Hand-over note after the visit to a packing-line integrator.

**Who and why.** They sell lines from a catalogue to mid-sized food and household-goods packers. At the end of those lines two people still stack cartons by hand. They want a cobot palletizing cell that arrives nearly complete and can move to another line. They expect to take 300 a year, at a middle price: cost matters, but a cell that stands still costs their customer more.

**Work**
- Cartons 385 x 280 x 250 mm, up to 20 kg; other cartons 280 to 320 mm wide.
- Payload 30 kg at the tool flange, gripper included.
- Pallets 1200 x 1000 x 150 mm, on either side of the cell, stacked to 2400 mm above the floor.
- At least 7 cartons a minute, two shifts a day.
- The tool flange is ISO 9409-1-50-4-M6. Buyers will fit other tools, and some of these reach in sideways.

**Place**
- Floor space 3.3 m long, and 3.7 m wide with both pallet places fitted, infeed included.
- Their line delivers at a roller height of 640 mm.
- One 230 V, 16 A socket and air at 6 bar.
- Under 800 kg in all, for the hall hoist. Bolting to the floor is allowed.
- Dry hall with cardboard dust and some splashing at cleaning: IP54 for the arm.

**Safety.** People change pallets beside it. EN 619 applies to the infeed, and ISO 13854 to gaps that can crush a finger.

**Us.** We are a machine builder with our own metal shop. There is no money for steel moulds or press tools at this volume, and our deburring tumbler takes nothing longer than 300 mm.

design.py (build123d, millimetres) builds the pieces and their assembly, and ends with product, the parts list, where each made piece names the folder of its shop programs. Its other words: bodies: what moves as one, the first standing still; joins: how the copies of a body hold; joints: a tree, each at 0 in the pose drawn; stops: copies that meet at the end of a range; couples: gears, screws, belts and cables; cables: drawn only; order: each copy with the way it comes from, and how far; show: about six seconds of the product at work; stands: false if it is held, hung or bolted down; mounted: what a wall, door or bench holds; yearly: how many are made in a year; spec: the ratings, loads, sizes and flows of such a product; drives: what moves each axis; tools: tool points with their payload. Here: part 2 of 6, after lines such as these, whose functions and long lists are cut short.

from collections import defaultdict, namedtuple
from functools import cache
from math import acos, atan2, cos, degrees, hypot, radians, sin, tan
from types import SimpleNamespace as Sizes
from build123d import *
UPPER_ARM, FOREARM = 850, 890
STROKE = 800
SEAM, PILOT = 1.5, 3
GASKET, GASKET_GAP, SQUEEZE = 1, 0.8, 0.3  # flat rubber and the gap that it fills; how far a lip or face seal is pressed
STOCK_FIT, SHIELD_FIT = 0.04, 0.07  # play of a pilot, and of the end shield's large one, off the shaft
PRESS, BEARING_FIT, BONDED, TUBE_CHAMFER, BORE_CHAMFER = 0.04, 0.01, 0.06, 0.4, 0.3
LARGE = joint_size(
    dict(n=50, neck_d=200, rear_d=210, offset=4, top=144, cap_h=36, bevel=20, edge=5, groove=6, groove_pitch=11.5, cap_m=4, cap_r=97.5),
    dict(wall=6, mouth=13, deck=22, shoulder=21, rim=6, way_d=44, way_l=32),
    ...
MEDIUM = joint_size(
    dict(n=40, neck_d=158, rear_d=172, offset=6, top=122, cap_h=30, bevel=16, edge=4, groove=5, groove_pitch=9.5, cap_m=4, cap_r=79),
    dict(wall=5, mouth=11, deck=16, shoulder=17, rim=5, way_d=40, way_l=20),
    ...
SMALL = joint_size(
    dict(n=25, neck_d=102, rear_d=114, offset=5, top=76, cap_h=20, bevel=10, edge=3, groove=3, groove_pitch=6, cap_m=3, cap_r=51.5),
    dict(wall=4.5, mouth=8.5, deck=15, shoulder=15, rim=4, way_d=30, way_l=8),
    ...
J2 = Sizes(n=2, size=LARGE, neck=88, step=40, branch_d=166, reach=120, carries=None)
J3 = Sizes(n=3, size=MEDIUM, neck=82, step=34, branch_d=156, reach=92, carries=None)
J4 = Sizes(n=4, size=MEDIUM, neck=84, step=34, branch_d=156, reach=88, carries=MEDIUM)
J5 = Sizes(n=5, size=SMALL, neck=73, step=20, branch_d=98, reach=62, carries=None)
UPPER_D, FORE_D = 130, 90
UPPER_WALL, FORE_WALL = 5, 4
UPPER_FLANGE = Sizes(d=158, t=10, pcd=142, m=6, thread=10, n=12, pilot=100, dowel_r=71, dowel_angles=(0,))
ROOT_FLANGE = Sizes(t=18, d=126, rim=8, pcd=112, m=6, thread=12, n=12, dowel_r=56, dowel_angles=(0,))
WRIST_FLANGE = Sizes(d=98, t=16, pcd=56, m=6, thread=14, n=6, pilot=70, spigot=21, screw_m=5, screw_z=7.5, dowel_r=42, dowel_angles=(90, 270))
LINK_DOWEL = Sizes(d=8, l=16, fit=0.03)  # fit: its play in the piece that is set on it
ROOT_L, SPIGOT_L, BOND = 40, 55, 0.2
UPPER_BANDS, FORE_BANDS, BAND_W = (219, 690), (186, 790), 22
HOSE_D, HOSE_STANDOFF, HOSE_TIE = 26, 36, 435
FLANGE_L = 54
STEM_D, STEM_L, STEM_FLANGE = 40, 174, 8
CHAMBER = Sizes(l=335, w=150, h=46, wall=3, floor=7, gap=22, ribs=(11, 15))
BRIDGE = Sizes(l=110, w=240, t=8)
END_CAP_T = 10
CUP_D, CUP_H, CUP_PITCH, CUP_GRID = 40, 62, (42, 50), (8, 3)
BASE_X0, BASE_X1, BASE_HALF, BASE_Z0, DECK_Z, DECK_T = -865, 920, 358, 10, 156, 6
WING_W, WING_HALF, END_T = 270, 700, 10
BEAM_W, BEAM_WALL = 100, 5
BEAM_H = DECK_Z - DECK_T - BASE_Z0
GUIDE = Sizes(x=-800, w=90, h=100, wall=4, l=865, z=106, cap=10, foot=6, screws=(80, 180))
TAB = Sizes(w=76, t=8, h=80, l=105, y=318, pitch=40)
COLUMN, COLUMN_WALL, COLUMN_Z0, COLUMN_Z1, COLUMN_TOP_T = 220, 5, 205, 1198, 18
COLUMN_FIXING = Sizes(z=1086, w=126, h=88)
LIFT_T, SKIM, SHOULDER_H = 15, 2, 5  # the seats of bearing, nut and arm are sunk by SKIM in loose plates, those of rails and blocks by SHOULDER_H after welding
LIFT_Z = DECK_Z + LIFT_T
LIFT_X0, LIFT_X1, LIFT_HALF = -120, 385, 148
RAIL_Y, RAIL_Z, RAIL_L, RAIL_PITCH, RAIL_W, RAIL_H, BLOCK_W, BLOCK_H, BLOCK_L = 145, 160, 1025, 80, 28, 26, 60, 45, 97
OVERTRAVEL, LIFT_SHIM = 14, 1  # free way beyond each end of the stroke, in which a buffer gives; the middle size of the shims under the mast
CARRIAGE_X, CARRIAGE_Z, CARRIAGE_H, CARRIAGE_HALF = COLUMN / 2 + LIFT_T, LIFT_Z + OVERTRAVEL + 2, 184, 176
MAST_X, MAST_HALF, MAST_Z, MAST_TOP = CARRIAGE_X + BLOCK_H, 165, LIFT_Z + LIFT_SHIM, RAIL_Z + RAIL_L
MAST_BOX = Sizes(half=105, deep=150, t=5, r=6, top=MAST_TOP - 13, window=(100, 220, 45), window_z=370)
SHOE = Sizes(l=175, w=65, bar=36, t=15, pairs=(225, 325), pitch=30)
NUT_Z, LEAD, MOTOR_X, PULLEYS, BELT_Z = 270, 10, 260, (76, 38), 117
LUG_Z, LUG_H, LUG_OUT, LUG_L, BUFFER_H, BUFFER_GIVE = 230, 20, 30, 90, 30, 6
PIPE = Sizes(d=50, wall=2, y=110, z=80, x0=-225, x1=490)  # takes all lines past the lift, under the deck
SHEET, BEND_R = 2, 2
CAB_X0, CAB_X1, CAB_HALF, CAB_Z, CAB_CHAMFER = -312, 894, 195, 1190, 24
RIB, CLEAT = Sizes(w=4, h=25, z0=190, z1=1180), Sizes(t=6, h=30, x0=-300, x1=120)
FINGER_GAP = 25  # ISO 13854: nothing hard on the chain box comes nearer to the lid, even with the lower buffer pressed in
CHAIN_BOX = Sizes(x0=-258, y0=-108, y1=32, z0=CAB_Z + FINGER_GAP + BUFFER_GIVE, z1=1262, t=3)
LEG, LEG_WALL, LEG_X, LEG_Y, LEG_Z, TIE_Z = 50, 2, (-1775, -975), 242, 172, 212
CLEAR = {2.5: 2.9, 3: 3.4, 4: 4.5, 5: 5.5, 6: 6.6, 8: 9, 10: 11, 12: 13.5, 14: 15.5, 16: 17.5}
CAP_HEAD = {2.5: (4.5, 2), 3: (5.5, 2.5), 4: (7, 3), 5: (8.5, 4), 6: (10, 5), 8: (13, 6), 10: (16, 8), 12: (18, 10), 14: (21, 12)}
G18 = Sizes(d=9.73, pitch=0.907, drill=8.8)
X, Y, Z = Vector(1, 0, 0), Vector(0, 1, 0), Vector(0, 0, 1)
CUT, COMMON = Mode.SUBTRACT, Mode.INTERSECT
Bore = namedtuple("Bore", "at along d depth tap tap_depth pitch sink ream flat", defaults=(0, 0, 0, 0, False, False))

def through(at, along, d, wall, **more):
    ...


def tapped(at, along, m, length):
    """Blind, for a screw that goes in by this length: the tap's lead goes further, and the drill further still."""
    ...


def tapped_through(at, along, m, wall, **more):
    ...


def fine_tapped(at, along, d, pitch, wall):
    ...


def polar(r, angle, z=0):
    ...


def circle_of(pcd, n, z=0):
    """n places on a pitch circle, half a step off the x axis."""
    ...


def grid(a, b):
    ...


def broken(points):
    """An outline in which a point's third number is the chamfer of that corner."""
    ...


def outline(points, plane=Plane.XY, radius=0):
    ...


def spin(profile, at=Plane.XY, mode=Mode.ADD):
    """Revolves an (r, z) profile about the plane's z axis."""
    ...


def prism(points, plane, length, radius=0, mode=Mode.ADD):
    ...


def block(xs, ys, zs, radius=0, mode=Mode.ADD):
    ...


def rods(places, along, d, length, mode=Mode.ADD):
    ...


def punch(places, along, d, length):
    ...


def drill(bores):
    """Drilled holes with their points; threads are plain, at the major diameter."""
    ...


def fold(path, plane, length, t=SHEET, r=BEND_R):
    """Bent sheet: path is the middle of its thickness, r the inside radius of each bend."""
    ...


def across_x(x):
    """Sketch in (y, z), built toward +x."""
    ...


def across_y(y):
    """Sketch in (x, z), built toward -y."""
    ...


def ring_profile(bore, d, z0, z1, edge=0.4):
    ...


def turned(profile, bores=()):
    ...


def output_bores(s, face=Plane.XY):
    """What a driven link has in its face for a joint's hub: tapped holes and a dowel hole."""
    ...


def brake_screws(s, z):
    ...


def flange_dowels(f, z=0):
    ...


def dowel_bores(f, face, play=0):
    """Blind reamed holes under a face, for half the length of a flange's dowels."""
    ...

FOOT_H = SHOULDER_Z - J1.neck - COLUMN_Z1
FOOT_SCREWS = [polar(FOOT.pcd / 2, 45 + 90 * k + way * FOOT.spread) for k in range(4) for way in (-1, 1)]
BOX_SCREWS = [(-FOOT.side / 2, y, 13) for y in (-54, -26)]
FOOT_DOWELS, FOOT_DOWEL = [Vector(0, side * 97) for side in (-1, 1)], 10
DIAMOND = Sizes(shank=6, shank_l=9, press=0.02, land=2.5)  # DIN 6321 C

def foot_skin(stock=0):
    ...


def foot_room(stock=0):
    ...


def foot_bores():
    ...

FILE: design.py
def make_arm_foot():
    with BuildPart() as part:
        add(foot_skin())
        add(foot_room(), mode=CUT)
        r = LARGE.pilot_d / 2
        spin([(0, FOOT_H), (r + 0.5, FOOT_H), (r, FOOT_H - 0.5), (r, FOOT_H - PILOT), (0, FOOT_H - PILOT)], mode=CUT)
        drill(foot_bores())
    return part.part


def make_diamond_pin():
    """Bears only across the line to the round dowel, so that their pitch is free."""
    r, half, shank = FOOT_DOWEL / 2, DIAMOND.land / 2, (DIAMOND.shank + DIAMOND.press) / 2
    with BuildPart() as part:
        spin([(0, 0), (r, 0), (r, FOOT_DOWEL, 1), (0, FOOT_DOWEL)])
        prism([(r, -half), (r, half), (0, r - 1), (-r, half), (-r, -half), (0, 1 - r)], Plane.XY, FOOT_DOWEL, mode=COMMON)
        spin([(0, 0), (0, -DIAMOND.shank_l), (shank, -DIAMOND.shank_l, 0.5), (shank, 0)])
    return part.part


SOCKET_L, PLUG_THREAD, PLUG_L = 34, 10, 42  # M23 circular connector


def make_arm_socket():
    return turned([(7, -10), (10, -10), (10, 0), (13, 0), (13, SOCKET_L - PLUG_THREAD), (11.5, SOCKET_L - PLUG_THREAD), (11.5, SOCKET_L), (7, SOCKET_L)])


def make_arm_plug():
    """Angled; its outlet lies toward +x."""
    z = SOCKET_L - PLUG_THREAD
    with BuildPart() as part:
        spin([(11.5, z), (13.5, z), (13.5, SOCKET_L + 12), (12.5, SOCKET_L + 12), (12.5, SOCKET_L + PLUG_L + 5, 3), (0, SOCKET_L + PLUG_L + 5), (0, SOCKET_L + 1), (11.5, SOCKET_L + 1)])
        rods([(0, 0, SOCKET_L + PLUG_L - 8)], X, 21, 34)
    return part.part


TUBE_SCREW_Z, TUBE_SCREWS = 28, 4  # from a tube's end
UPPER_TUBE_L = UPPER_ARM - J2.reach - J3.reach - 2 * UPPER_FLANGE.t
FORE_TUBE_L = FOREARM - J4.neck - ROOT_L - J5.reach - WRIST_FLANGE.t


def radial(d, z, n=TUBE_SCREWS):
    return [(polar(d / 2, a, z), -polar(1, a)) for a in range(0, 360, 360 // n)]


def tube_bores(d, wall, length):
    return [through(at, way, CLEAR[5], wall, sink=11.9) for z in (TUBE_SCREW_Z, length - TUBE_SCREW_Z) for at, way in radial(d, z)]


def link_tube(d, wall, length):
    with BuildPart() as part:
        with BuildSketch():
            Circle(d / 2)
            Circle(d / 2 - wall, mode=CUT)
        extrude(amount=length)
        drill(tube_bores(d, wall, length))
    return part.part


def make_upper_tube():
    return link_tube(UPPER_D, UPPER_WALL, UPPER_TUBE_L)


def make_forearm_tube():
    return link_tube(FORE_D, FORE_WALL, FORE_TUBE_L)


def spigot(d, wall, z):
    """A collar's end, from the tube's seat over the bonded spigot to its bore."""
    r = d / 2 - wall - BOND
    return [(r, z), (r, z + SPIGOT_L, 1), (r - 7, z + SPIGOT_L, 0.5)]


def spigot_bores(d, wall, z):
    return [tapped_through(at, way, 5, 7) for at, way in radial(d - 2 * wall - 2 * BOND, z + TUBE_SCREW_Z)]


def rim_bores(f, z, t):
    """Through a collar's rim: for its screws, and for the dowel that clocks it."""
    return [through(p, Z, CLEAR[f.m], t) for p in circle_of(f.pcd, f.n, z)] + [through(p, Z, LINK_DOWEL.d + LINK_DOWEL.fit, t, ream=True) for p in flange_dowels(f, z)]


def upper_collar_profile():
    f, end = UPPER_FLANGE, spigot(UPPER_D, UPPER_WALL, UPPER_FLANGE.t)
    pilot = (f.pilot - STOCK_FIT) / 2
    return [(pilot - 5, 1 - PILOT, 0.5), (pilot, 1 - PILOT, 0.5), (pilot, 0), (f.d / 2, 0, 0.5), (f.d / 2, f.t, 1.5), *end, (end[-1][0], f.t), (pilot - 5, f.t - 4)]


def upper_collar_bores():
    f = UPPER_FLANGE
    return rim_bores(f, 0, f.t) + spigot_bores(UPPER_D, UPPER_WALL, f.t)


def make_upper_collar():
    return turned(upper_collar_profile(), upper_collar_bores())


def root_flange_profile():
    return ring_profile(MEDIUM.pilot_d, J4.branch_d, 0, ROOT_FLANGE.t, 0.8)


def root_flange_bores():
    f = ROOT_FLANGE
    return output_bores(MEDIUM, Plane(origin=(0, 0, 0), x_dir=X, z_dir=-Z)) + [tapped_through(p, -Z, f.m, f.t) for p in circle_of(f.pcd, f.n, f.t)] + dowel_bores(f, Plane.XY.offset(f.t))


def make_root_flange():
    """Stays on the elbow; the forearm is bolted to it from outside."""
    return turned(root_flange_profile(), root_flange_bores())


def root_collar_profile():
    f, end, pilot, neck = ROOT_FLANGE, spigot(FORE_D, FORE_WALL, ROOT_L), (MEDIUM.pilot_d - STOCK_FIT) / 2, FORE_D / 2
    return [(pilot - 5, f.t + 1 - PILOT, 0.5), (pilot, f.t + 1 - PILOT, 0.5), (pilot, f.t), (f.d / 2, f.t, 0.5), (f.d / 2, f.t + f.rim, 1), (neck, f.t + f.rim, 0.8), (neck, ROOT_L, 0.5), *end,
            (end[-1][0], f.t + f.rim), (pilot - 5, f.t + f.rim - 4)]


def root_collar_bores():
    f = ROOT_FLANGE
    return rim_bores(f, f.t, f.rim) + spigot_bores(FORE_D, FORE_WALL, ROOT_L)


def make_root_collar():
    return turned(root_collar_profile(), root_collar_bores())


def wrist_spigot_profile():
    f = WRIST_FLANGE
    return ring_profile(SMALL.way_d, f.pilot - STOCK_FIT, -PILOT, f.spigot, 0.8)


def wrist_spigot_bores():
    f = WRIST_FLANGE
    return [through(p, Z, CLEAR[f.m], f.spigot + PILOT) for p in circle_of(f.pcd, f.n, -PILOT)] + [tapped(at, way, f.screw_m, 12) for at, way in radial(f.pilot, f.screw_z, f.n)]


def make_wrist_spigot():
    """Stays on the wrist, and is held in the forearm's collar by screws from outside"""
    return turned(wrist_spigot_profile(), wrist_spigot_bores())


def wrist_collar_profile():
    f, end = WRIST_FLANGE, spigot(FORE_D, FORE_WALL, WRIST_FLANGE.t)
    return [(f.pilot / 2, 0, 0.8), (f.d / 2, 0, 0.5), (f.d / 2, f.t, 2), *end, (end[-1][0], f.spigot + 3), (f.pilot / 2, f.spigot + 2)]


def wrist_collar_bores():
    """Two dowels take the forearm's torque straight into the wrist's housing; one jig reams both pieces."""
    f = WRIST_FLANGE
    return ([through(at, way, CLEAR[f.screw_m], (f.d - f.pilot) / 2, sink=11.9) for at, way in radial(f.d, f.screw_z, f.n)] + spigot_bores(FORE_D, FORE_WALL, f.t)
            + dowel_bores(f, Plane(origin=(0, 0, 0), x_dir=X, z_dir=-Z), LINK_DOWEL.fit))


def make_wrist_collar():
    return turned(wrist_collar_profile(), wrist_collar_bores())


@cache
def make_hose_holder(d):
    """Band clamp with a standoff and a conduit ring with its catch; the ring lies toward +x."""
    centre = d / 2 + HOSE_STANDOFF
    with BuildPart() as part:
        spin(ring_profile(d, d + 2, -BAND_W / 2, BAND_W / 2, 0.2))
        block((d / 2 + 0.5, d / 2 + 8), (-12, 12), (-BAND_W / 2 + 1, BAND_W / 2 - 1), 2)
        rods([(d / 2 + 4, 0, 0)], X, 10, HOSE_STANDOFF - HOSE_D / 2 - 6)
        spin(ring_profile(HOSE_D + 1, HOSE_D + 8, -8, 8), Plane((centre, 0, 0)))
        block((centre + HOSE_D / 2 + 2, centre + HOSE_D / 2 + 18), (-5, 5), (-6, 6), 2)
        with PolarLocations(d / 2 + 1, 24, 7.5):
            Box(0.8, 3, BAND_W / 2, mode=CUT)
    return part.part


def make_hose_tie():
    """Keeps the slit hose shut between its holders."""
    with BuildPart() as part:
        spin(ring_profile(HOSE_D, HOSE_D + 2.4, -2.4, 2.4, 0.2))
        block((HOSE_D / 2 + 0.5, HOSE_D / 2 + 6), (-3.5, 3.5), (-3.5, 3.5), 1)
    return part.part


# ================================================================ flange and gripper; z runs up, from the face that hangs on what is above
TOOL_SCREWS = circle_of(50, 4)  # ISO 9409-1-50-4-M6
TOOL_PIN = polar(25, 0)
STEM_SCREWS = [polar(27, a) for a in range(0, 360, 90)]
STEM_BANDS, TUBE_EYE = (-36, -90), 34


def tool_flange_profile():
    """A web behind the recess shuts the arm's inside off from the tool"""
    r, pilot, z = SMALL.neck_d / 2 - 1, SMALL.pilot_d / 2, -FLANGE_L
    return [(pilot, 0, 0.5), (r, 0, 0.5), (r, -16, 1.5), (r - 4, -16), (r - 4, -28, 1.5), (r - 9, -28), (r - 9, -40, 1.5), (r - 14, -40), (r - 14, z + 6.5, 1), (31.5, z + 6.5),
            (31.5, z, 0.5), (15.75, z, 0.5), (15.75, z + 7), (0, z + 7), (0, z + 18), (10, z + 18), (pilot - 1, z + 22), (pilot - 1, -PILOT), (pilot, -PILOT)]


def tool_flange_bores():
    face = Z * -FLANGE_L
    return output_bores(SMALL) + [tapped(p + face, Z, 6, 10) for p in TOOL_SCREWS] + [Bore(TOOL_PIN + face, Z, 6, 10, ream=True)]


def make_tool_flange():
    return turned(tool_flange_profile(), tool_flange_bores())


def stem_profile():
    pilot, r, z = (31.5 - STOCK_FIT) / 2, STEM_D / 2 - 1, -STEM_L
    return [(12.5, 4), (pilot, 4, 0.5), (pilot, 0), (31.5, 0, 0.5), (31.5, -STEM_FLANGE), (r, -STEM_FLANGE), (r, z + STEM_FLANGE), (35, z + STEM_FLANGE), (35, z, 0.5), (12.5, z)]


def stem_bores():
    top = [through(p, -Z, CLEAR[6], STEM_FLANGE) for p in TOOL_SCREWS] + [through(TOOL_PIN, -Z, 6.1, STEM_FLANGE)]
    access = [through(p - Z * STEM_L, Z, 10.6, STEM_FLANGE) for p in TOOL_SCREWS]
    return top + access + [tapped_through(p - Z * STEM_L, Z, 6, STEM_FLANGE) for p in STEM_SCREWS]


def make_stem():
    return turned(stem_profile(), stem_bores())


CHAMBER_Y = (CHAMBER.w + CHAMBER.gap) / 2
BRIDGE_SCREWS = [(x, side * CHAMBER_Y + y, 0) for side in (-1, 1) for x, y in grid(80, 44)]
CUPS = [((i - (CUP_GRID[0] - 1) / 2) * CUP_PITCH[0], (k - 1) * CUP_PITCH[1], -CHAMBER.h) for i in range(CUP_GRID[0]) for k in range(CUP_GRID[1])]
PORTS = [(y, -CHAMBER.h / 2 + z) for y, z in grid(CHAMBER.w - 12, CHAMBER.h - 12)]
EJECTOR_X, PORT_SEAL = -80, (14, 1.5)
EJECTOR_SCREWS = [(EJECTOR_X, y, 0) for y in (-22, 22)]


def bridge_bores():
    return [through(p - Z * BRIDGE.t, Z, CLEAR[6], BRIDGE.t, sink=13.8) for p in STEM_SCREWS] + [through(p, -Z, CLEAR[6], BRIDGE.t) for p in BRIDGE_SCREWS]


def make_bridge():
    with BuildPart() as part:
        block((-BRIDGE.l / 2, BRIDGE.l / 2), (-BRIDGE.w / 2, BRIDGE.w / 2), (-BRIDGE.t, 0), 10)
        punch([(0, 0, 0)], -Z, 20, BRIDGE.t)
        drill(bridge_bores())
    return part.part


def chamber_section():
    """Extruded vacuum chamber: outline, and the room inside with screw corners, a rib over each row of cups and two under the roof."""
    w, h, t, (corner, rib) = CHAMBER.w / 2, CHAMBER.h, CHAMBER.wall, CHAMBER.ribs
    half = [(w, -h, 1), (w, -h / 2 - 4), (w - 1.2, -h / 2 - 3), (w - 1.2, -h / 2 + 3), (w, -h / 2 + 4), (w, 0, 1)]
    low, pad, row = t - h, CHAMBER.floor - h, CUP_PITCH[1]
    room = [(8, pad), (10, low), (row - 10, low), (row - 8, pad), (w - corner, pad), (w - corner, corner - h), (w - t - 1, corner - h), (w - t - 1, -corner), (w - corner, -corner),
            (w - corner, -t), (28, -t), (27, -rib), (17, -rib), (16, -t)]
    return [broken(side + [(-p[0], *p[1:]) for p in side[::-1]]) for side in (half, room)]


def chamber_bores():
    """Only the cups' and the ejector's holes reach the vacuum."""
    cups = [Bore(Vector(p), Z, G18.drill, CHAMBER.floor + 7, G18.d, CHAMBER.floor + 2, G18.pitch) for p in CUPS]
    ends = [tapped((way * CHAMBER.l / 2, y, z), X * -way, 5, 10) for way in (-1, 1) for y, z in PORTS]
    roof = [tapped((x, y, 0), -Z, 6, 8) for x, y in grid(80, 44)] + [tapped(p, -Z, 4, 8) for p in EJECTOR_SCREWS]
    return cups + ends + roof + [through((EJECTOR_X, 0, 0), -Z, 12, CHAMBER.wall)]


def make_chamber():
    outer, room = chamber_section()
    with BuildPart() as part:
        prism(outer, across_x(-CHAMBER.l / 2), CHAMBER.l)
        prism(room, across_x(-CHAMBER.l / 2), CHAMBER.l, mode=CUT)
        drill(chamber_bores())
    return part.part


def chamber_lid(t, more):
    with BuildPart() as part:
        with BuildSketch():
            RectangleRounded(CHAMBER.w + more, CHAMBER.h + more, 2)
            with Locations(*[(y, z + CHAMBER.h / 2) for y, z in PORTS]):
                Circle(CLEAR[5] / 2, mode=CUT)
        extrude(amount=t)
    return part.part


def end_cap_bores():
    return [through((y, z + CHAMBER.h / 2, 0), Z, CLEAR[5], END_CAP_T) for y, z in PORTS]


def make_end_cap():
    return chamber_lid(END_CAP_T, 2)


def make_end_gasket():
    return chamber_lid(GASKET, 0)


@cache
def make_cup():
    """Bellows cup on a G1/8 nipple, which holds a valve that shuts when the cup lies on nothing."""
    r, h = CUP_D / 2, CUP_H
    return turned([(2.5, 6), (G18.d / 2, 6), (G18.d / 2, 0), (10, 0), (10, -17), (r - 1, -26), (12, -33), (r, -41), (12, -49), (r, -h), (r - 2, -h), (9, -49), (9, -22), (2.5, -20)])


@cache
def make_ejector():
    """Multi-stage ejector with its silencer and push-in fitting; on top the suction valve, the vacuum switch and the blow-off valve."""
    with BuildPart() as part:
        block((-18, 18), (-50, 50), (0, 22), 3)
        rods([(0, -50, 11)], -Y, 18, 20)
        rods([(0, 38, 22)], Z, 14, 16)
        for x in (-11, 0, 11):
            block((x - 5, x + 5), (-12, 12), (22, 34), 1)
        punch([(0, y, 0) for _, y, _ in EJECTOR_SCREWS], Z, CLEAR[4], 22)
        punch([(0, 0, 0)], Z, 12, 14)
        punch([(0, 0, 0)], Z, PORT_SEAL[0] + 2 * PORT_SEAL[1], 0.8 * PORT_SEAL[1])
        punch([(0, 0, 11)], -Y, 8, 70)
    return part.part


def make_stem_clamp():
    """Strap with an eye that holds the air tubes beside the stem."""
    with BuildPart() as part:
        spin(ring_profile(STEM_D - 2, STEM_D + 2, -12, 12))
        spin(ring_profile(24, 28, -12, 12), Plane((TUBE_EYE, 0, 0)))
    return part.part


# ================================================================ base
def box_tube(section, length, bores=()):
    """Hollow section (w, h, wall, r) along z, about its middle."""
    w, h, wall, r = section
    with BuildPart() as part:
        with BuildSketch():
            RectangleRounded(w, h, r)
            RectangleRounded(w - 2 * wall, h - 2 * wall, r - wall, mode=CUT)
        extrude(amount=length / 2, both=True)
        drill(bores)
    return part.part


def plate(points, plane, t, holes=(), bores=(), radius=0):
    """Flat plate with cut holes (u, v, d) and drilled ones."""
    with BuildPart() as part:
        with BuildSketch(plane):
            add(outline(points, radius=radius))
            for u, v, d in holes:
                with Locations((u, v)):
                    Circle(d / 2, mode=CUT)
        extrude(amount=t, dir=plane.z_dir)
        drill(bores)
    return part.part


def rect(us, vs):
    return [(us[0], vs[0]), (us[1], vs[0]), (us[1], vs[1]), (us[0], vs[1])]


BEAM = (BEAM_W, BEAM_H, BEAM_WALL, 10)
BEAM_Z, BEAM_Y = BASE_Z0 + BEAM_H / 2, BASE_HALF - BEAM_W / 2
WING_X1 = BASE_X0 + WING_W
SIDE_BEAM_L, WING_BEAM_L, CROSS_BEAM_L = BASE_X1 - END_T - WING_X1, 2 * (WING_HALF - END_T), 2 * (BASE_HALF - BEAM_W)
SIDE_BEAM_X, LEVELLER_X = WING_X1 + SIDE_BEAM_L / 2, SIDE_BEAM_L / 2 - 90
TAB_Z = 52
TAB_SCREWS = [(y, TAB_Z + z) for y, z in grid(TAB.pitch, 30)]
FRONT_TAB_Y = 560
PAD_Y, PAD_W, PAD_T = 128, 60, 20
FOOT_BOLTS = [(x, side * PAD_Y) for side in (-1, 1) for x in (-90, 60)]
# Of each pair in the mast's shoes, the outer screw goes through to the pad, the inner one into the lift's foot
MAST_BOLTS, SHOE_SCREWS = ([(x + out * way * SHOE.pitch / 2, side * PAD_Y) for side in (-1, 1) for x, way in zip(SHOE.pairs, (-1, 1))] for out in (1, -1))
LIFT_SCREWS = FOOT_BOLTS + MAST_BOLTS
FLOOR_SCREW_Y = CAB_HALF - 29
COVER_FOOT_X, PANEL_FOOT_X, WALL_FLOOR_X, CLEAT_Z = (-270, -150), (-60, 73), (500, 660, 820), DECK_Z + 16
LINK_X, LINK_Y, LINK_W, LINK_T, LINK_TOP = LEG_X[1] + LEG / 2, -32, 226, 4, 392
LINK_SCREWS, LINK_FOOT_X = [LINK_Y + side * 80 for side in (-1, 1)], BASE_X0 + 40
LINK_BOLTS, LINK_SPARES = ([LINK_Y + side * y for side in (-1, 1)] for y in (98, 65))  # the bracket has a slot at each
SENSOR_WAY, SENSOR_Z, GROMMET_HOLE, DECK_EARTH = (SIDE_BEAM_X + 400, 50), 124, 16, (600, -60)
BUSH_D, BUSH_L, NUT_PAD = 25, 24, Sizes(l=80, h=60, t=12)
SENSOR_SET = 5
HOLDER = Sizes(l=70, w=30, t=15, play=0.6, screws=(-24, 24))  # lies flush in a window of the beam, on two posts from the inner wall
HOLDER_POST = BEAM_W - BEAM_WALL - HOLDER.t
EYES, PIPE_MOUTHS = [(x, side * (BASE_HALF - BEAM_W - PAD_W / 2)) for x in (-400, 600) for side in (-1, 1)], [(PIPE.x0 - 45, PIPE.y), (PIPE.x1 + 60, PIPE.y)]
MOTOR_PLATE = Sizes(l=130, w=156, t=8, slide=12)


def side_beam_bores():
    z = SENSOR_Z - BEAM_Z
    return ([through((0, -BEAM_H / 2, way * LEVELLER_X), Y, BUSH_D, BEAM_WALL) for way in (-1, 1)]
            + [tapped_through((-BEAM_W / 2, z, along), X, 5, BEAM_WALL) for along in HOLDER.screws] + [through((-BEAM_W / 2, z, 0), X, GROMMET_HOLE, BEAM_WALL)])


def make_side_beam():
    with BuildPart() as part:
        add(box_tube(BEAM, SIDE_BEAM_L, side_beam_bores()))
        with BuildSketch(across_x(BEAM_W / 2)):
            with Locations((SENSOR_Z - BEAM_Z, 0)):
                SlotOverall(HOLDER.l + HOLDER.play, HOLDER.w + HOLDER.play, rotation=90)
        extrude(amount=-BEAM_WALL, mode=CUT)
    return part.part


def leveller_bush_bores():
    return [fine_tapped((0, 0, 0), Z, 16, 1.5, BUSH_L)]


def sensor_holder_bores():
    return [fine_tapped((0, 0, 0), -Z, 18, 1, HOLDER.t)] + [through((x, 0, 0), -Z, CLEAR[5], HOLDER.t, sink=11.6) for x in HOLDER.screws]


def make_sensor_holder():
    """The photocell is set and locked in it on the bench; both come out with two screws, on the cable's slack."""
    with BuildPart() as part:
        with BuildSketch():
            SlotOverall(HOLDER.l, HOLDER.w)
        extrude(amount=-HOLDER.t)
        drill(sensor_holder_bores())
    return part.part


def make_bush(bores):
    with BuildPart() as part:
        rods([(0, 0, 0)], Z, BUSH_D, BUSH_L)
        drill(bores)
    return part.part


def eye_pad_bores():
    return [tapped_through((0, 0, PAD_T), -Z, 16, PAD_T)]


def make_eye_pad():
    """Under the deck; takes an M16 eye bolt when the cell is lifted."""
    return plate(rect(*[(-PAD_W / 2, PAD_W / 2)] * 2), Plane.XY, PAD_T, bores=eye_pad_bores())


def make_cable_pipe():
    with BuildPart() as part:
        rods([(0, 0, 0)], Z, PIPE.d, PIPE.x1 - PIPE.x0)
        punch([(0, 0, 0)], Z, PIPE.d - 2 * PIPE.wall, PIPE.x1 - PIPE.x0)
    return part.part


def front_beam_bores():
    tabs = [through((-BEAM_W / 2, z - BEAM_Z, side * FRONT_TAB_Y + y), X, CLEAR[10], BEAM_WALL) for side in (-1, 1) for y, z in TAB_SCREWS]
    return tabs + [through((LINK_FOOT_X - BASE_X0 - BEAM_W / 2, BEAM_H / 2, -y), -Y, 9, BEAM_WALL) for y in LINK_SCREWS]


def make_front_beam():
    return box_tube(BEAM, WING_BEAM_L, front_beam_bores())


def nut_pad_bores():
    return [tapped_through((y, z - TAB_Z, 0), Z, 10, NUT_PAD.t) for y, z in TAB_SCREWS]


def make_nut_pad():
    """Inside the front beam, behind an anchor tab."""
    return plate(rect((-NUT_PAD.l / 2, NUT_PAD.l / 2), (-NUT_PAD.h / 2, NUT_PAD.h / 2)), Plane.XY, NUT_PAD.t, bores=nut_pad_bores())


def make_wing_beam():
    return box_tube(BEAM, WING_BEAM_L)


def cross_beam_bores():
    return [through((way * BEAM_W / 2, 0, 0), X * -way, GROMMET_HOLE, BEAM_WALL) for way in (-1, 1)]


PIPE_AT = Vector(-BEAM_W / 2, PIPE.z - BEAM_Z, -PIPE.y)


def make_cross_beam():
    with BuildPart() as part:
        add(box_tube(BEAM, CROSS_BEAM_L, cross_beam_bores()))
        punch([PIPE_AT], X, PIPE.d + 0.2, BEAM_W)
    return part.part


def lift_pad_bores():
    return [tapped_through((x, 0, PAD_T), -Z, 12, PAD_T) for x, y in LIFT_SCREWS if y > 0]


def make_lift_pad():
    return plate(rect((LIFT_X0, LIFT_X1), (-PAD_W / 2, PAD_W / 2)), Plane.XY, PAD_T, bores=lift_pad_bores())


def make_wing_end():
    return plate(rect((-WING_W / 2, WING_W / 2), (-BEAM_H / 2, BEAM_H / 2)), Plane.XY, END_T)


def rear_plate_bores():
    return [tapped_through((side * TAB.y + y, z - BEAM_Z, END_T), -Z, 10, END_T) for side in (-1, 1) for y, z in TAB_SCREWS]


def make_rear_plate():
    return plate(rect((-BASE_HALF, BASE_HALF), (-BEAM_H / 2, BEAM_H / 2)), Plane.XY, END_T, bores=rear_plate_bores())


def deck_bores():
    places = [(x, side * FLOOR_SCREW_Y) for side in (-1, 1) for x in WALL_FLOOR_X] + [(LINK_FOOT_X, y) for y in LINK_SCREWS] + [DECK_EARTH]
    return [tapped_through((x, y, DECK_T), -Z, 6, DECK_T) for x, y in places]

def make_deck():
    half = [(BASE_X0, WING_HALF), (WING_X1, WING_HALF), (WING_X1, BASE_HALF), (BASE_X1, BASE_HALF)]
    with BuildPart() as part:
        with BuildSketch():
            add(outline(half + [(x, -y) for x, y in half[::-1]], radius=3))
            with Locations((MOTOR_X / 2, 0)):
                SlotCenterToCenter(MOTOR_X, 110, mode=CUT)  # the lift's belt
            with Locations((MOTOR_X, 0)):
                RectangleRounded(MOTOR_PLATE.l + 2 * MOTOR_PLATE.slide, MOTOR_PLATE.w + 12, 10, mode=CUT)
            with Locations(*LIFT_SCREWS):
                Circle(7, mode=CUT)
            with Locations(*EYES):
                Circle(9, mode=CUT)
            with Locations(*PIPE_MOUTHS):
                Circle(PIPE.d / 2, mode=CUT)
            with Locations(SENSOR_WAY):
                Circle(GROMMET_HOLE / 2, mode=CUT)
        extrude(amount=DECK_T)
        drill(deck_bores())
    return part.part


def cleat_bores():
    return [tapped_through((x, -CLEAT.t / 2, CLEAT_Z), Y, 6, CLEAT.t) for x in COVER_FOOT_X + PANEL_FOOT_X]


def make_cleat():
    """Takes the covers' screws, so that each cover comes off from outside."""
    with BuildPart() as part:
        block((CLEAT.x0, CLEAT.x1), (-CLEAT.t / 2, CLEAT.t / 2), (DECK_Z, DECK_Z + CLEAT.h))
        drill(cleat_bores())
    return part.part


def make_leveller():
    """Turned from the side with a hook spanner."""
    with BuildPart() as part:
        spin([(0, 0), (40, 0), (40, 5), (14, BASE_Z0 - 2), (8, BASE_Z0 - 2), (8, 60), (0, 60)])
        with PolarLocations(40, 6):
            Box(8, 8, 20, mode=CUT)
    return part.part


@cache
def make_grommet(wall, hole=GROMMET_HOLE, bore=10):
    r = hole / 2
    return turned([(bore / 2, 2), (r + 2.5, 2, 1), (r + 2.5, 0), (r, 0), (r, -wall), (r + 1.5, -wall), (r, -wall - 2), (bore / 2, -wall - 2)])


def make_pipe_bush():
    r = PIPE.d / 2 - PIPE.wall
    return turned([(r - 1.5, 2, 1), (PIPE.d / 2, 2), (PIPE.d / 2, 0), (r, 0), (r, -10, 0.5), (r - 1.5, -10)])


def angle_foot(w, t, height, toe, screws, hole):
    """Upright on x = 0, toe along +x with the anchor hole."""
    with BuildPart() as part:
        fold([(t / 2, height), (t / 2, t / 2), (toe, t / 2)], across_y(w / 2), w, t, 1.5 * t)
        fillet(part.edges().filter_by(Axis.Z).group_by(Axis.X)[-1], 10)
        punch([(0, y, z) for y, z in screws], X, hole, t)
        punch([(toe - 32, 0, 0)], Z, 18, t)
    return part.part


def anchor_tab_bores():
    return [through((0, y, z), X, CLEAR[10], TAB.t) for y, z in TAB_SCREWS]


def make_anchor_tab():
    return angle_foot(TAB.w, TAB.t, TAB.h + 4, TAB.l, TAB_SCREWS, CLEAR[10])


GUIDE_SECTION, STUB_SECTION, STUB_L = (GUIDE.w, GUIDE.h, GUIDE.wall, 8), (80, 90, 8, 12), 230
GUIDE_END_SCREWS = grid(GUIDE.w - 28, GUIDE.h - 30)


def stub_bores():
    return [tapped_through((STUB_SECTION[0] / 2, 0, z - STUB_L / 2), -X, 8, STUB_SECTION[2]) for z in GUIDE.screws]


def make_guide_stub():
    return box_tube(STUB_SECTION, STUB_L, stub_bores())


def guide_bores():
    return [through((way * GUIDE.w / 2, 0, z - GUIDE.l / 2), X * -way, CLEAR[8], GUIDE.wall) for way in (-1, 1) for z in GUIDE.screws]


def make_pallet_guide():
    return box_tube(GUIDE_SECTION, GUIDE.l, guide_bores())


def guide_cap_bores():
    return [tapped_through((x, y, GUIDE.cap), -Z, 10, GUIDE.cap) for x, y in GUIDE_END_SCREWS]


def make_guide_cap():
    return plate(rect((-GUIDE.w / 2, GUIDE.w / 2), (-GUIDE.h / 2, GUIDE.h / 2)), Plane.XY, GUIDE.cap, bores=guide_cap_bores(), radius=8)


GUIDE_LEG_SECTION, GUIDE_LEG_L = (80, 60, 4, 8), GUIDE.z - GUIDE.h / 2


def make_guide_leg():
    return box_tube(GUIDE_LEG_SECTION, GUIDE_LEG_L)


def make_guide_foot():
    return angle_foot(GUIDE.w, GUIDE.foot, GUIDE.z + GUIDE.h / 2, 72, [(y, GUIDE.z + z) for y, z in GUIDE_END_SCREWS], CLEAR[10])


# ================================================================ lift; inside the cabinet
RAIL_SCREWS = [RAIL_Z + (k + 0.5) * RAIL_PITCH for k in range(13)]
BLOCK_Z = (RAIL_Z + OVERTRAVEL + BLOCK_L / 2, MAST_TOP - STROKE - OVERTRAVEL - BLOCK_L / 2)
BUFFER_Z, BUFFER_SCREWS = (LUG_Z - BUFFER_H / 2, LUG_Z + LUG_H + STROKE + BUFFER_H / 2), (-10, 10)
LIMIT_WAY, LIMIT_Y, LIMIT_GAP, LIMIT_L = 10, 70, 2, 45  # the switches see the carriage over the last LIMIT_WAY at each end
LIMIT_Z = (CARRIAGE_Z + LIMIT_WAY, CARRIAGE_Z + CARRIAGE_H + STROKE - LIMIT_WAY)
BEARING_SCREWS, MOTOR_PLATE_SCREWS, MOTOR_SCREWS = [p[:2] for p in map(tuple, circle_of(80, 4))], grid(90, 124), grid(63.6, 63.6)
FK25 = Sizes(pilot=63, flange=27, h=57, z=LIFT_Z - SKIM, seat=104)
NUT = Sizes(d=50, seat=84, plate=200, shim=2, play=1.5)  # play: how far the nut's plate can shift each way before it is tightened
COLUMN_FLANGE = Sizes(bore=150, pcd=180, n=8, m=10, proud=6)
TOP_SCREWS = circle_of(COLUMN_FLANGE.pcd, COLUMN_FLANGE.n)
NUT_PLATE_SCREWS, NUT_PLATE_Z = TOP_SCREWS[::2], NUT_Z - SKIM
NUT_SCREWS = [polar(32.5, a) for a in (-45, 0, 45, 135, 180, 225)]  # DIN 69051, form B
KEY, BRAKE_KEY = Sizes(w=6, h=6, l=14, x=6), Sizes(w=8, h=7, l=20, x=8.5)  # DIN 6885
KEY_Z, PULLEY_Z, LOCKNUT_Z, JOURNAL = BELT_Z + 2, BELT_Z - 1, BELT_Z + 26, 25
PULLEY_HUB = Sizes(d=32, l=10, screw=Vector(-9.5, 0, 22))  # the motor's; its set screw bears on the shaft across from the key, clear of the belt
BRAKE_PLATE = Sizes(d=116, t=8, z=FK25.z + FK25.flange)
# The screw's own brake and encoder are those of the large joints; this sets their frame.
LIFT_BRAKE_Z, LIFT_BRAKE_TURN = BRAKE_PLATE.z + BRAKE_PLATE.t - LARGE.z_brake, 180
BRAKE_KEY_Z, SCREW_SHOULDER_Z = BRAKE_PLATE.z + 8, LIFT_BRAKE_Z + LARGE.z_reader + 8
BELT_WINDOW, SERVO_WAY, DRIVER_HOLE = Sizes(x=110, side=100), ((-48, 66), (-43, 43)), 24
MAST_FACE, MAST_BACK, CARRIAGE_FACE, GUIDE_PLATE_T = MAST_X - SHOULDER_H, MAST_X + LIFT_T, CARRIAGE_X + SHOULDER_H, LIFT_T + SHOULDER_H
# Where the milled seats begin: rail and blocks at -y lie against their shoulder, those at +y are aligned to them.
RAIL_SEATS, BLOCK_SEATS = ((w / 2 - RAIL_Y, RAIL_Y - w / 2 - 0.5) for w in (RAIL_W, BLOCK_W))
CLAMP_HOLE = 9  # for holding down on the mill
MAST_CLAMPS = [(side * 65, z) for side in (-1, 1) for z in (230, 680, 1100)]
CARRIAGE_CLAMPS = [(y, CARRIAGE_Z + CARRIAGE_H / 2 + z) for y, z in grid(150, 100)]
FOOT_CLAMPS, NUT_PLATE_CLAMPS, TOP_CLAMPS = grid(170, 170), grid(150, 150), grid(84, 84)


def clamp_bores(places, t):
    return [through((u, v, 0), Z, CLAMP_HOLE, t) for u, v in places]


def lift_foot_bores():
    return [tapped_through((x, y, LIFT_T), -Z, m, LIFT_T) for m, places in ((8, BEARING_SCREWS), (COLUMN_FLANGE.m, SHOE_SCREWS)) for x, y in places] + clamp_bores(FOOT_CLAMPS, LIFT_T)


def lift_foot_blank():
    """The belt is changed through the window; the slots tension it. Rails and blocks go down into the notches."""
    holes = [(x, y, 14) for x, y in LIFT_SCREWS] + [(0, 0, FK25.pilot - 0.8)] + [(p.X, p.Y, DRIVER_HOLE) for p in NUT_PLATE_SCREWS]
    with BuildPart() as part:
        add(plate(rect((LIFT_X0, LIFT_X1), (-LIFT_HALF, LIFT_HALF)), Plane.XY, LIFT_T, holes, lift_foot_bores(), 8))
        with BuildSketch():
            with Locations((BELT_WINDOW.x, 0)):
                RectangleRounded(BELT_WINDOW.side, BELT_WINDOW.side, 20)
            with Locations((MOTOR_X, 0)):
                add(outline(rect(*SERVO_WAY), radius=5))
            with Locations(*[(MOTOR_X + x, y) for x, y in MOTOR_PLATE_SCREWS]):
                SlotCenterToCenter(MOTOR_PLATE.slide, CLEAR[10])
        extrude(amount=LIFT_T, mode=CUT)
        for side in (-1, 1):
            block((CARRIAGE_X - 5, MAST_BACK + 5), (side * (RAIL_Y - BLOCK_W / 2 - 3), side * MAST_HALF), (0, LIFT_T), 5, CUT)
    return part.part


def make_lift_foot():
    """Nothing is welded to it, so the bearing's seat stays as it is milled."""
    with BuildPart() as part:
        add(lift_foot_blank())
        punch([(0, 0, LIFT_T)], -Z, FK25.seat, SKIM)
        punch([(0, 0, 0)], Z, FK25.pilot + STOCK_FIT, LIFT_T)
    return part.part


def mast_bores():
    clear = [(side * RAIL_Y, z) for side in (-1, 1) for z in RAIL_SCREWS] + [(y, z) for z in BUFFER_Z for y in BUFFER_SCREWS]
    return ([through((y, z, 0), Z, CLEAR[8], GUIDE_PLATE_T) for y, z in clear] + [fine_tapped((LIMIT_Y, z, 0), Z, 12, 1, GUIDE_PLATE_T) for z in LIMIT_Z]
            + clamp_bores(MAST_CLAMPS, GUIDE_PLATE_T))


def mast_blank():
    leg = RAIL_Y - BLOCK_W / 2 + 3
    half = [(leg, MAST_Z), (leg, RAIL_Z), (MAST_HALF, RAIL_Z), (MAST_HALF, MAST_TOP)]
    return plate(half + [(-y, z) for y, z in half[::-1]], Plane.XY, GUIDE_PLATE_T, bores=mast_bores())


def make_mast():
    """The rails' seats and their shoulder are milled after welding, while the mast lies on its back."""
    with BuildPart() as part:
        add(mast_blank())
        for shoulder, edge in zip(RAIL_SEATS, (-MAST_HALF, MAST_HALF)):
            block((shoulder, edge), (RAIL_Z, MAST_TOP), (0, SHOULDER_H), mode=CUT)
    return part.part


def make_mast_back():
    """Closes the mast to a box, which takes the arm's swinging torque. The servo stands in it and is reached by the window, the buffers' screws by holes."""
    b, z0, rear = MAST_BOX, MAST_Z + SHOE.t, MAST_BACK + MAST_BOX.deep
    x, y = rear - b.t / 2, b.half - b.t / 2
    with BuildPart() as part:
        fold([(MAST_BACK, -y), (x, -y), (x, y), (MAST_BACK, y)], Plane.XY.offset(z0), b.top - z0, b.t, b.r)
        with BuildSketch(across_x(rear - b.t)):
            with Locations((0, b.window_z)):
                RectangleRounded(*b.window)
            with Locations(*[(y, z) for z in BUFFER_Z for y in BUFFER_SCREWS]):
                Circle(CAP_HEAD[8][0] / 2 + 1)
            with Locations(*MAST_CLAMPS):
                Circle(CLAMP_HOLE / 2 + 1)
        extrude(amount=b.t, mode=CUT)
    return part.part


def make_mast_cap():
    b = MAST_BOX
    x, y = b.deep - b.t + 1, b.half - b.t + 1
    return plate([(0, -y), (x, -y, 3), (x, y, 3), (0, y)], Plane.XY, b.t)


SHOE_Y = LIFT_HALF - SHOE.w / 2


def mast_shoe_bores():
    return [through((x, y, SHOE.t), -Z, m + 2, SHOE.t) for m, places in ((12, MAST_BOLTS), (COLUMN_FLANGE.m, SHOE_SCREWS)) for x, y in places]


def make_mast_shoe():
    """The box is welded to it all round."""
    end = MAST_BACK + SHOE.l
    with BuildPart() as part:
        add(plate(rect((MAST_BACK, end), (-LIFT_HALF, LIFT_HALF)), Plane.XY, SHOE.t, bores=mast_shoe_bores()))
        block((MAST_FACE, end - SHOE.bar), (SHOE.w - LIFT_HALF, LIFT_HALF - SHOE.w), (0, SHOE.t), 10, CUT)
    return part.part


def make_mast_shim():
    """Each of the four is chosen so that the rails stand square to the bearing's seat."""
    holes = [(way * SHOE.pitch / 2, PAD_Y - SHOE_Y, 14) for way in (-1, 1)]
    return plate(rect((-SHOE.pitch, SHOE.pitch), (-SHOE.w / 2, SHOE.w / 2)), Plane.XY.offset(-LIFT_SHIM / 2), LIFT_SHIM, holes, radius=3)


def rail_section(play=0):
    w = RAIL_W / 2
    half = [(0, w), (-8, w), (-11, w - 3), (-16, w - 3), (-19, w), (-RAIL_H - play, w)]
    return [(x, y + play) for x, y in half] + [(x, -y - play) for x, y in half[::-1]]


def make_rail():
    with BuildPart() as part:
        prism(rail_section(), Plane.XY, RAIL_L)
        punch([(0, 0, z - RAIL_Z) for z in RAIL_SCREWS], -X, 8, 15)
    return part.part


def make_rail_block():
    """An angled grease nipple stands in the side of one end cap, and looks past the carriage."""
    elbow = Vector(16 - BLOCK_H, BLOCK_W / 2 + 9, BLOCK_L / 2 - 6)
    with BuildPart() as part:
        block((-BLOCK_H, -6), (-BLOCK_W / 2, BLOCK_W / 2), (-BLOCK_L / 2, BLOCK_L / 2), 2)
        rods([elbow + Y * 4], -Y, 8, 14)
        rods([elbow], -X, 6, 14)
        prism(rail_section(0.04), Plane.XY.offset(-BLOCK_L / 2), BLOCK_L, mode=CUT)
        punch([(-BLOCK_H, y, z) for y, z in grid(40, 40)], X, 8, 12)
    return part.part


TOP_BOSS, TOP_SINK, TOP_Z = 160, Sizes(d=18, floor=7), COLUMN_Z1 - COLUMN_TOP_T
COLUMN_SECTION, COLUMN_L = (COLUMN, COLUMN, COLUMN_WALL, 12), TOP_Z - COLUMN_FLANGE.proud - COLUMN_Z0
COLUMN_MID = COLUMN_Z0 + COLUMN_L / 2
COLUMN_SCREWS = [Vector(x, -COLUMN / 2, COLUMN_FIXING.z + z) for x, z in grid(COLUMN_FIXING.w, COLUMN_FIXING.h)]
BLOCK_SCREWS = [(side * RAIL_Y + y, middle + z) for side in (-1, 1) for middle in BLOCK_Z for y, z in grid(40, 40)]


def column_bores():
    """The four fixings in its face, and the way for the studs that hold it down while the carriage is milled."""
    return ([tapped_through(p - Z * COLUMN_MID, Y, 4, COLUMN_WALL, sink=9.4) for p in COLUMN_SCREWS]
            + [through((way * COLUMN / 2, y, z - COLUMN_MID), X * -way, CLAMP_HOLE + 2, COLUMN_WALL) for way in (-1, 1) for y, z in CARRIAGE_CLAMPS])


def make_column():
    return box_tube(COLUMN_SECTION, COLUMN_L, column_bores())


def column_flange_bores():
    return [tapped_through(p, Z, COLUMN_FLANGE.m, LIFT_T) for p in TOP_SCREWS]


def make_column_flange():
    """Welded into the column: the top is screwed on the upper one, the nut's plate under the lower."""
    half = COLUMN / 2 - COLUMN_WALL - 0.1
    return plate(rect(*[(-half, half)] * 2), Plane.XY, LIFT_T, [(0, 0, COLUMN_FLANGE.bore)], column_flange_bores(), 8)


def column_top_bores():
    t = COLUMN_TOP_T + SKIM
    return ([tapped_through(p + Z * t, -Z, 12, t) for p in FOOT_SCREWS] + [through(p + Z * t, -Z, d, t, ream=True) for p, d in zip(FOOT_DOWELS, (FOOT_DOWEL, DIAMOND.shank))]
            + [through(p + Z * t, -Z, CLEAR[COLUMN_FLANGE.m], t) for p in TOP_SCREWS] + clamp_bores(TOP_CLAMPS, t))


def column_top_blank():
    return plate(rect(*[(-COLUMN / 2, COLUMN / 2)] * 2), Plane.XY, COLUMN_TOP_T + SKIM, [(0, 0, 90)], column_top_bores(), 12)


def make_column_top():
    """Reamed, and faced where the arm's foot stands; it is screwed on, so no weld draws it."""
    with BuildPart() as part:
        add(column_top_blank())
        spin(rect((TOP_BOSS / 2, COLUMN), (COLUMN_TOP_T, COLUMN_TOP_T + SKIM)), mode=CUT)
        punch([p + Z * TOP_SINK.floor for p in TOP_SCREWS], Z, TOP_SINK.d, COLUMN_TOP_T)
    return part.part


def nut_plate_bores():
    return [tapped_through(p, Z, 8, LIFT_T) for p in NUT_SCREWS] + clamp_bores(NUT_PLATE_CLAMPS, LIFT_T)


def nut_plate_blank():
    holes = [(0, 0, NUT.d - 0.8)] + [(p.X, p.Y, COLUMN_FLANGE.m + 2 * NUT.play) for p in NUT_PLATE_SCREWS]
    return plate(rect(*[(-NUT.plate / 2, NUT.plate / 2)] * 2), Plane.XY, LIFT_T, holes, nut_plate_bores(), 12)


def make_nut_plate():
    """With the column down it is left to find the screw's axis, shimmed to the flange, and tightened last, through the lift's foot."""
    with BuildPart() as part:
        add(nut_plate_blank())
        punch([(0, 0, 0)], Z, NUT.seat, SKIM)
        punch([(0, 0, 0)], Z, NUT.d + STOCK_FIT, LIFT_T)
    return part.part


def carriage_bores():
    return [through((y, z, 0), Z, CLEAR[8], GUIDE_PLATE_T) for y, z in BLOCK_SCREWS] + clamp_bores(CARRIAGE_CLAMPS, GUIDE_PLATE_T)


def carriage_blank():
    return plate(rect((-CARRIAGE_HALF, CARRIAGE_HALF), (CARRIAGE_Z, CARRIAGE_Z + CARRIAGE_H)), Plane.XY, GUIDE_PLATE_T, bores=carriage_bores(), radius=6)


def make_carriage():
    """The blocks' seats and their shoulder are milled after welding, while the column lies on its side."""
    with BuildPart() as part:
        add(carriage_blank())
        for shoulder, edge in zip(BLOCK_SEATS, (-CARRIAGE_HALF, CARRIAGE_HALF)):
            block((shoulder, edge), (CARRIAGE_Z, CARRIAGE_Z + CARRIAGE_H), (LIFT_T, GUIDE_PLATE_T), mode=CUT)
    return part.part


def make_stop_lug():
    return plate(rect((0, LUG_OUT), (-LUG_L / 2, LUG_L / 2)), Plane.XY, LUG_H)


def make_buffer():
    with BuildPart() as part:
        block((-33, 0), (-20, 20), (-BUFFER_H / 2, BUFFER_H / 2), 4)
        punch([(0, y, 0) for y in BUFFER_SCREWS], -X, 8, 14)
    return part.part


@cache
def make_barrel_sensor(d, length):
    """Threaded sensor; its face is z = 0."""
    return turned([(0, 0), (d / 2, 0, 0.5), (d / 2, -length, 1), (0, -length)])


def key_block(key, z, mode=Mode.ADD):
    block((key.x, key.x + key.h), (-key.w / 2, key.w / 2), (z, z + key.l), mode=mode)


def keyway(key, z0, z1):
    block((0, key.x + key.h + 0.3), (-key.w / 2 - 0.02, key.w / 2 + 0.02), (z0, z1), mode=CUT)


def make_key(key):
    with BuildPart() as part:
        key_block(key, 0)
    return part.part


END_THREAD, END_WASHER_T, SCREW_END_Z = 16, 3, PULLEY_Z + 0.5


def make_ball_screw():
    """The locknut draws the bearing and the brake's hub up against one shoulder, the end screw the pulley against the other."""
    r, step, top = JOURNAL / 2, PULLEY_Z + 18, NUT_Z + STROKE + 100
    with BuildPart() as part:
        spin([(0, SCREW_END_Z), (9.5, SCREW_END_Z, 0.5), (9.5, step), (r, step, 0.5), (r, SCREW_SHOULDER_Z), (16, SCREW_SHOULDER_Z), (16, top, 1), (0, top)])
        key_block(KEY, KEY_Z, CUT)
        key_block(BRAKE_KEY, BRAKE_KEY_Z, CUT)
        punch([(0, 0, SCREW_END_Z)], Z, 6, END_THREAD)
    return part.part


def make_end_washer():
    """Keeps a pulley from sliding off its shaft."""
    return turned(ring_profile(6.4, 24, -END_WASHER_T, 0, 0.3))


def brake_plate_bores():
    t = BRAKE_PLATE.t
    return [through((x, y, t), -Z, CLEAR[8], t, sink=18.4) for x, y in BEARING_SCREWS] + [tapped_through(p, -Z, LARGE.brake_m, t) for p in lift_brake_screws(t)]


def lift_brake_screws(z):
    return [p.rotate(Axis.Z, LIFT_BRAKE_TURN) for p in brake_screws(LARGE, z)]


def make_brake_plate():
    with BuildPart() as part:
        with BuildSketch():
            Circle(BRAKE_PLATE.d / 2)
            Circle(LARGE.nose_d / 2 + 3, mode=CUT)
        extrude(amount=BRAKE_PLATE.t)
        drill(brake_plate_bores())
    return part.part


def make_lift_brake_hub():
    """With the friction disc, and a seat for the encoder's ring; it is keyed to the screw."""
    s, bore, z0, z1 = LARGE, JOURNAL / 2 + 0.01, BRAKE_PLATE.z - LIFT_BRAKE_Z, SCREW_SHOULDER_Z - LIFT_BRAKE_Z
    seat, hub, disc, z = (s.nose_d + PRESS) / 2, s.nose_d / 2 + 3, 0.34 * s.brake_d, s.z_brake
    with BuildPart() as part:
        spin([(bore, z0, 0.5), (seat - 1, z0), (seat - 1, z + 1), (hub, z + 1), (hub, z + 2), (disc, z + 2), (disc, z + 5), (hub, z + 5), (hub, s.z_reader + 2.5), (seat, s.z_reader + 2.5),
              (seat, z1, 0.5), (bore, z1, 0.5)])
        keyway(BRAKE_KEY, z0, z1)
    return part.part


def make_ball_nut():
    with BuildPart() as part:
        spin([(16.03, -14), (40, -14, 1), (40, 0), (NUT.d / 2, 0), (NUT.d / 2, 76, 1), (16.03, 76)])
        block((-40, 40), (-31, 31), (-14, 76), mode=COMMON)
        punch(NUT_SCREWS, -Z, CLEAR[8], 14)
    return part.part


def screw_raceway(play):
    return [(21 + play, LOCKNUT_Z - FK25.z), (21 + play, -5), (25 + play, 0), (21 + play, 5), (21 + play, FK25.flange)]


def make_screw_bearing():
    """Its flange stands on z = 0, and its pilot goes down into the foot."""
    low = FK25.flange - FK25.h
    with BuildPart() as part:
        prism([(x, y, 10) for x, y in rect(*[(-39.5, 39.5)] * 2)], Plane.XY, FK25.flange)
        spin([(0, 0), (0, low), (FK25.pilot / 2, low, 1), (FK25.pilot / 2, 0)])
        spin([(0, low), (21.03, low), *screw_raceway(0.03), (0, FK25.flange)], mode=CUT)
        punch([(x, y, 0) for x, y in BEARING_SCREWS], Z, CLEAR[8], FK25.flange)
    return part.part


def make_screw_bearing_ring():
    return turned([(JOURNAL / 2, LOCKNUT_Z - FK25.z), *screw_raceway(0), (JOURNAL / 2, FK25.flange)])


def make_locknut():
    with BuildPart() as part:
        spin(ring_profile(JOURNAL, 38, -8, 0, 0.6))
        with PolarLocations(19, 4):
            Box(4, 5, 20, mode=CUT)
    return part.part


def make_pulley(d, hub=None):
    with BuildPart() as part:
        spin([(0, -1), (d / 2 + 4, -1), (d / 2 + 4, 0), (d / 2, 0), (d / 2, 16), (d / 2 + 4, 16), (d / 2 + 4, 17), (0, 17)])
        if hub:
            rods([(0, 0, 17)], Z, hub.d, hub.l)
            punch([Z * hub.screw.Z], -X, 5, hub.d)
        punch([(0, 0, -1)], Z, 19.02, 30)
        keyway(KEY, -1, 30)
    return part.part


def band(d1, d2, span, t, width):
    """Belt or chain round two wheels, the first on the origin and the second along +x."""
    lean = acos((d1 - d2) / 2 / span)
    with BuildPart() as part:
        for more, mode in ((t, Mode.ADD), (0, CUT)):
            a, b = polar(d1 / 2 + more, degrees(lean)), polar(d2 / 2 + more, degrees(lean)) + X * span
            with BuildSketch():
                with BuildLine():
                    ThreePointArc(a, (-d1 / 2 - more, 0), (a.X, -a.Y))
                    Line((a.X, -a.Y), (b.X, -b.Y))
                    ThreePointArc((b.X, -b.Y), (span + d2 / 2 + more, 0), b)
                    Line(b, a)
                make_face()
            extrude(amount=width / 2, both=True, mode=mode)
    return part.part


def make_lift_belt():
    return band(*PULLEYS, MOTOR_X, 3, 15)


def motor_plate_bores():
    t = MOTOR_PLATE.t
    return [tapped_through((x, y, t), -Z, m, t) for m, places in ((6, MOTOR_SCREWS), (10, MOTOR_PLATE_SCREWS)) for x, y in places]


def make_motor_plate():
    """Hangs under the foot."""
    p = MOTOR_PLATE
    return plate(rect((-p.l / 2, p.l / 2), (-p.w / 2, p.w / 2)), Plane.XY, p.t, [(0, 0, 70.4)], motor_plate_bores(), 8)


SERVO_L = 185


def make_servo():
    with BuildPart() as part:
        block((-40, 40), (-40, 40), (0, 8), 5)
        prism([(x, y, 27) for x, y in rect((-40, 40), (-40, 40))], Plane.XY, SERVO_L - 30)
        rods([(0, 0, 0)], Z, 72, SERVO_L)
        rods([(0, 0, 0)], -Z, 70, 3)
        block((38, 58), (-12, 12), (100, 140), 2)
        spin([(0, -3), (9.55, -3), (9.55, 10), (14.05, 10), (14.05, 30.1), (0, 30.1)], mode=CUT)
        punch([(x, y, 0) for x, y in MOTOR_SCREWS], Z, CLEAR[6], 8)
    return part.part


def make_servo_shaft():
    with BuildPart() as part:
        spin([(0, -40), (9.5, -40, 0.5), (9.5, 10.05), (14, 10.05), (14, 30), (0, 30)])
        key_block(KEY, KEY_Z - DECK_Z, CUT)
        punch([(0, 0, -40)], Z, 6, END_THREAD)
    return part.part


CHAIN_X, CHAIN_Y, CHAIN_R, CHAIN_W, CHAIN_H = -190, -59, 100, 70, 30  # the run that rises; the bow lies across the cabinet
CHAIN_FIXED_Y, CHAIN_FIXED_Z = CHAIN_Y + 2 * CHAIN_R, 790
CHAIN_LOW, CHAIN_PITCH, HOSE_AT = 340, 40, Vector(-215, CHAIN_BOX.y1, 1239)
CHAIN_FIXED_SCREWS = [Vector(CHAIN_X + x, CAB_HALF - SHEET, CHAIN_FIXED_Z - 20) for x in (-20, 20)]
CHAIN_TOP, PLUG_TURN = CAB_Z + 10, 80  # the chain fills the lid's slot even on the lower buffer; the plug's outlet lies clear of the lid
BOX_TAB = (BOX_SCREWS[0][1] - 11, BOX_SCREWS[1][1] + 11)
LID_BAY = ((-COLUMN / 2 - 7 - FINGER_GAP, -COLUMN / 2), (BOX_TAB[0] - FINGER_GAP, BOX_TAB[1] + FINGER_GAP))  # where the lid is cut back from the chain box's tab
CHAIN_END_SCREWS = [Vector(CHAIN_X + x, CHAIN_Y - 22, CHAIN_BOX.z1 - 3) for x in (-20, 20)]
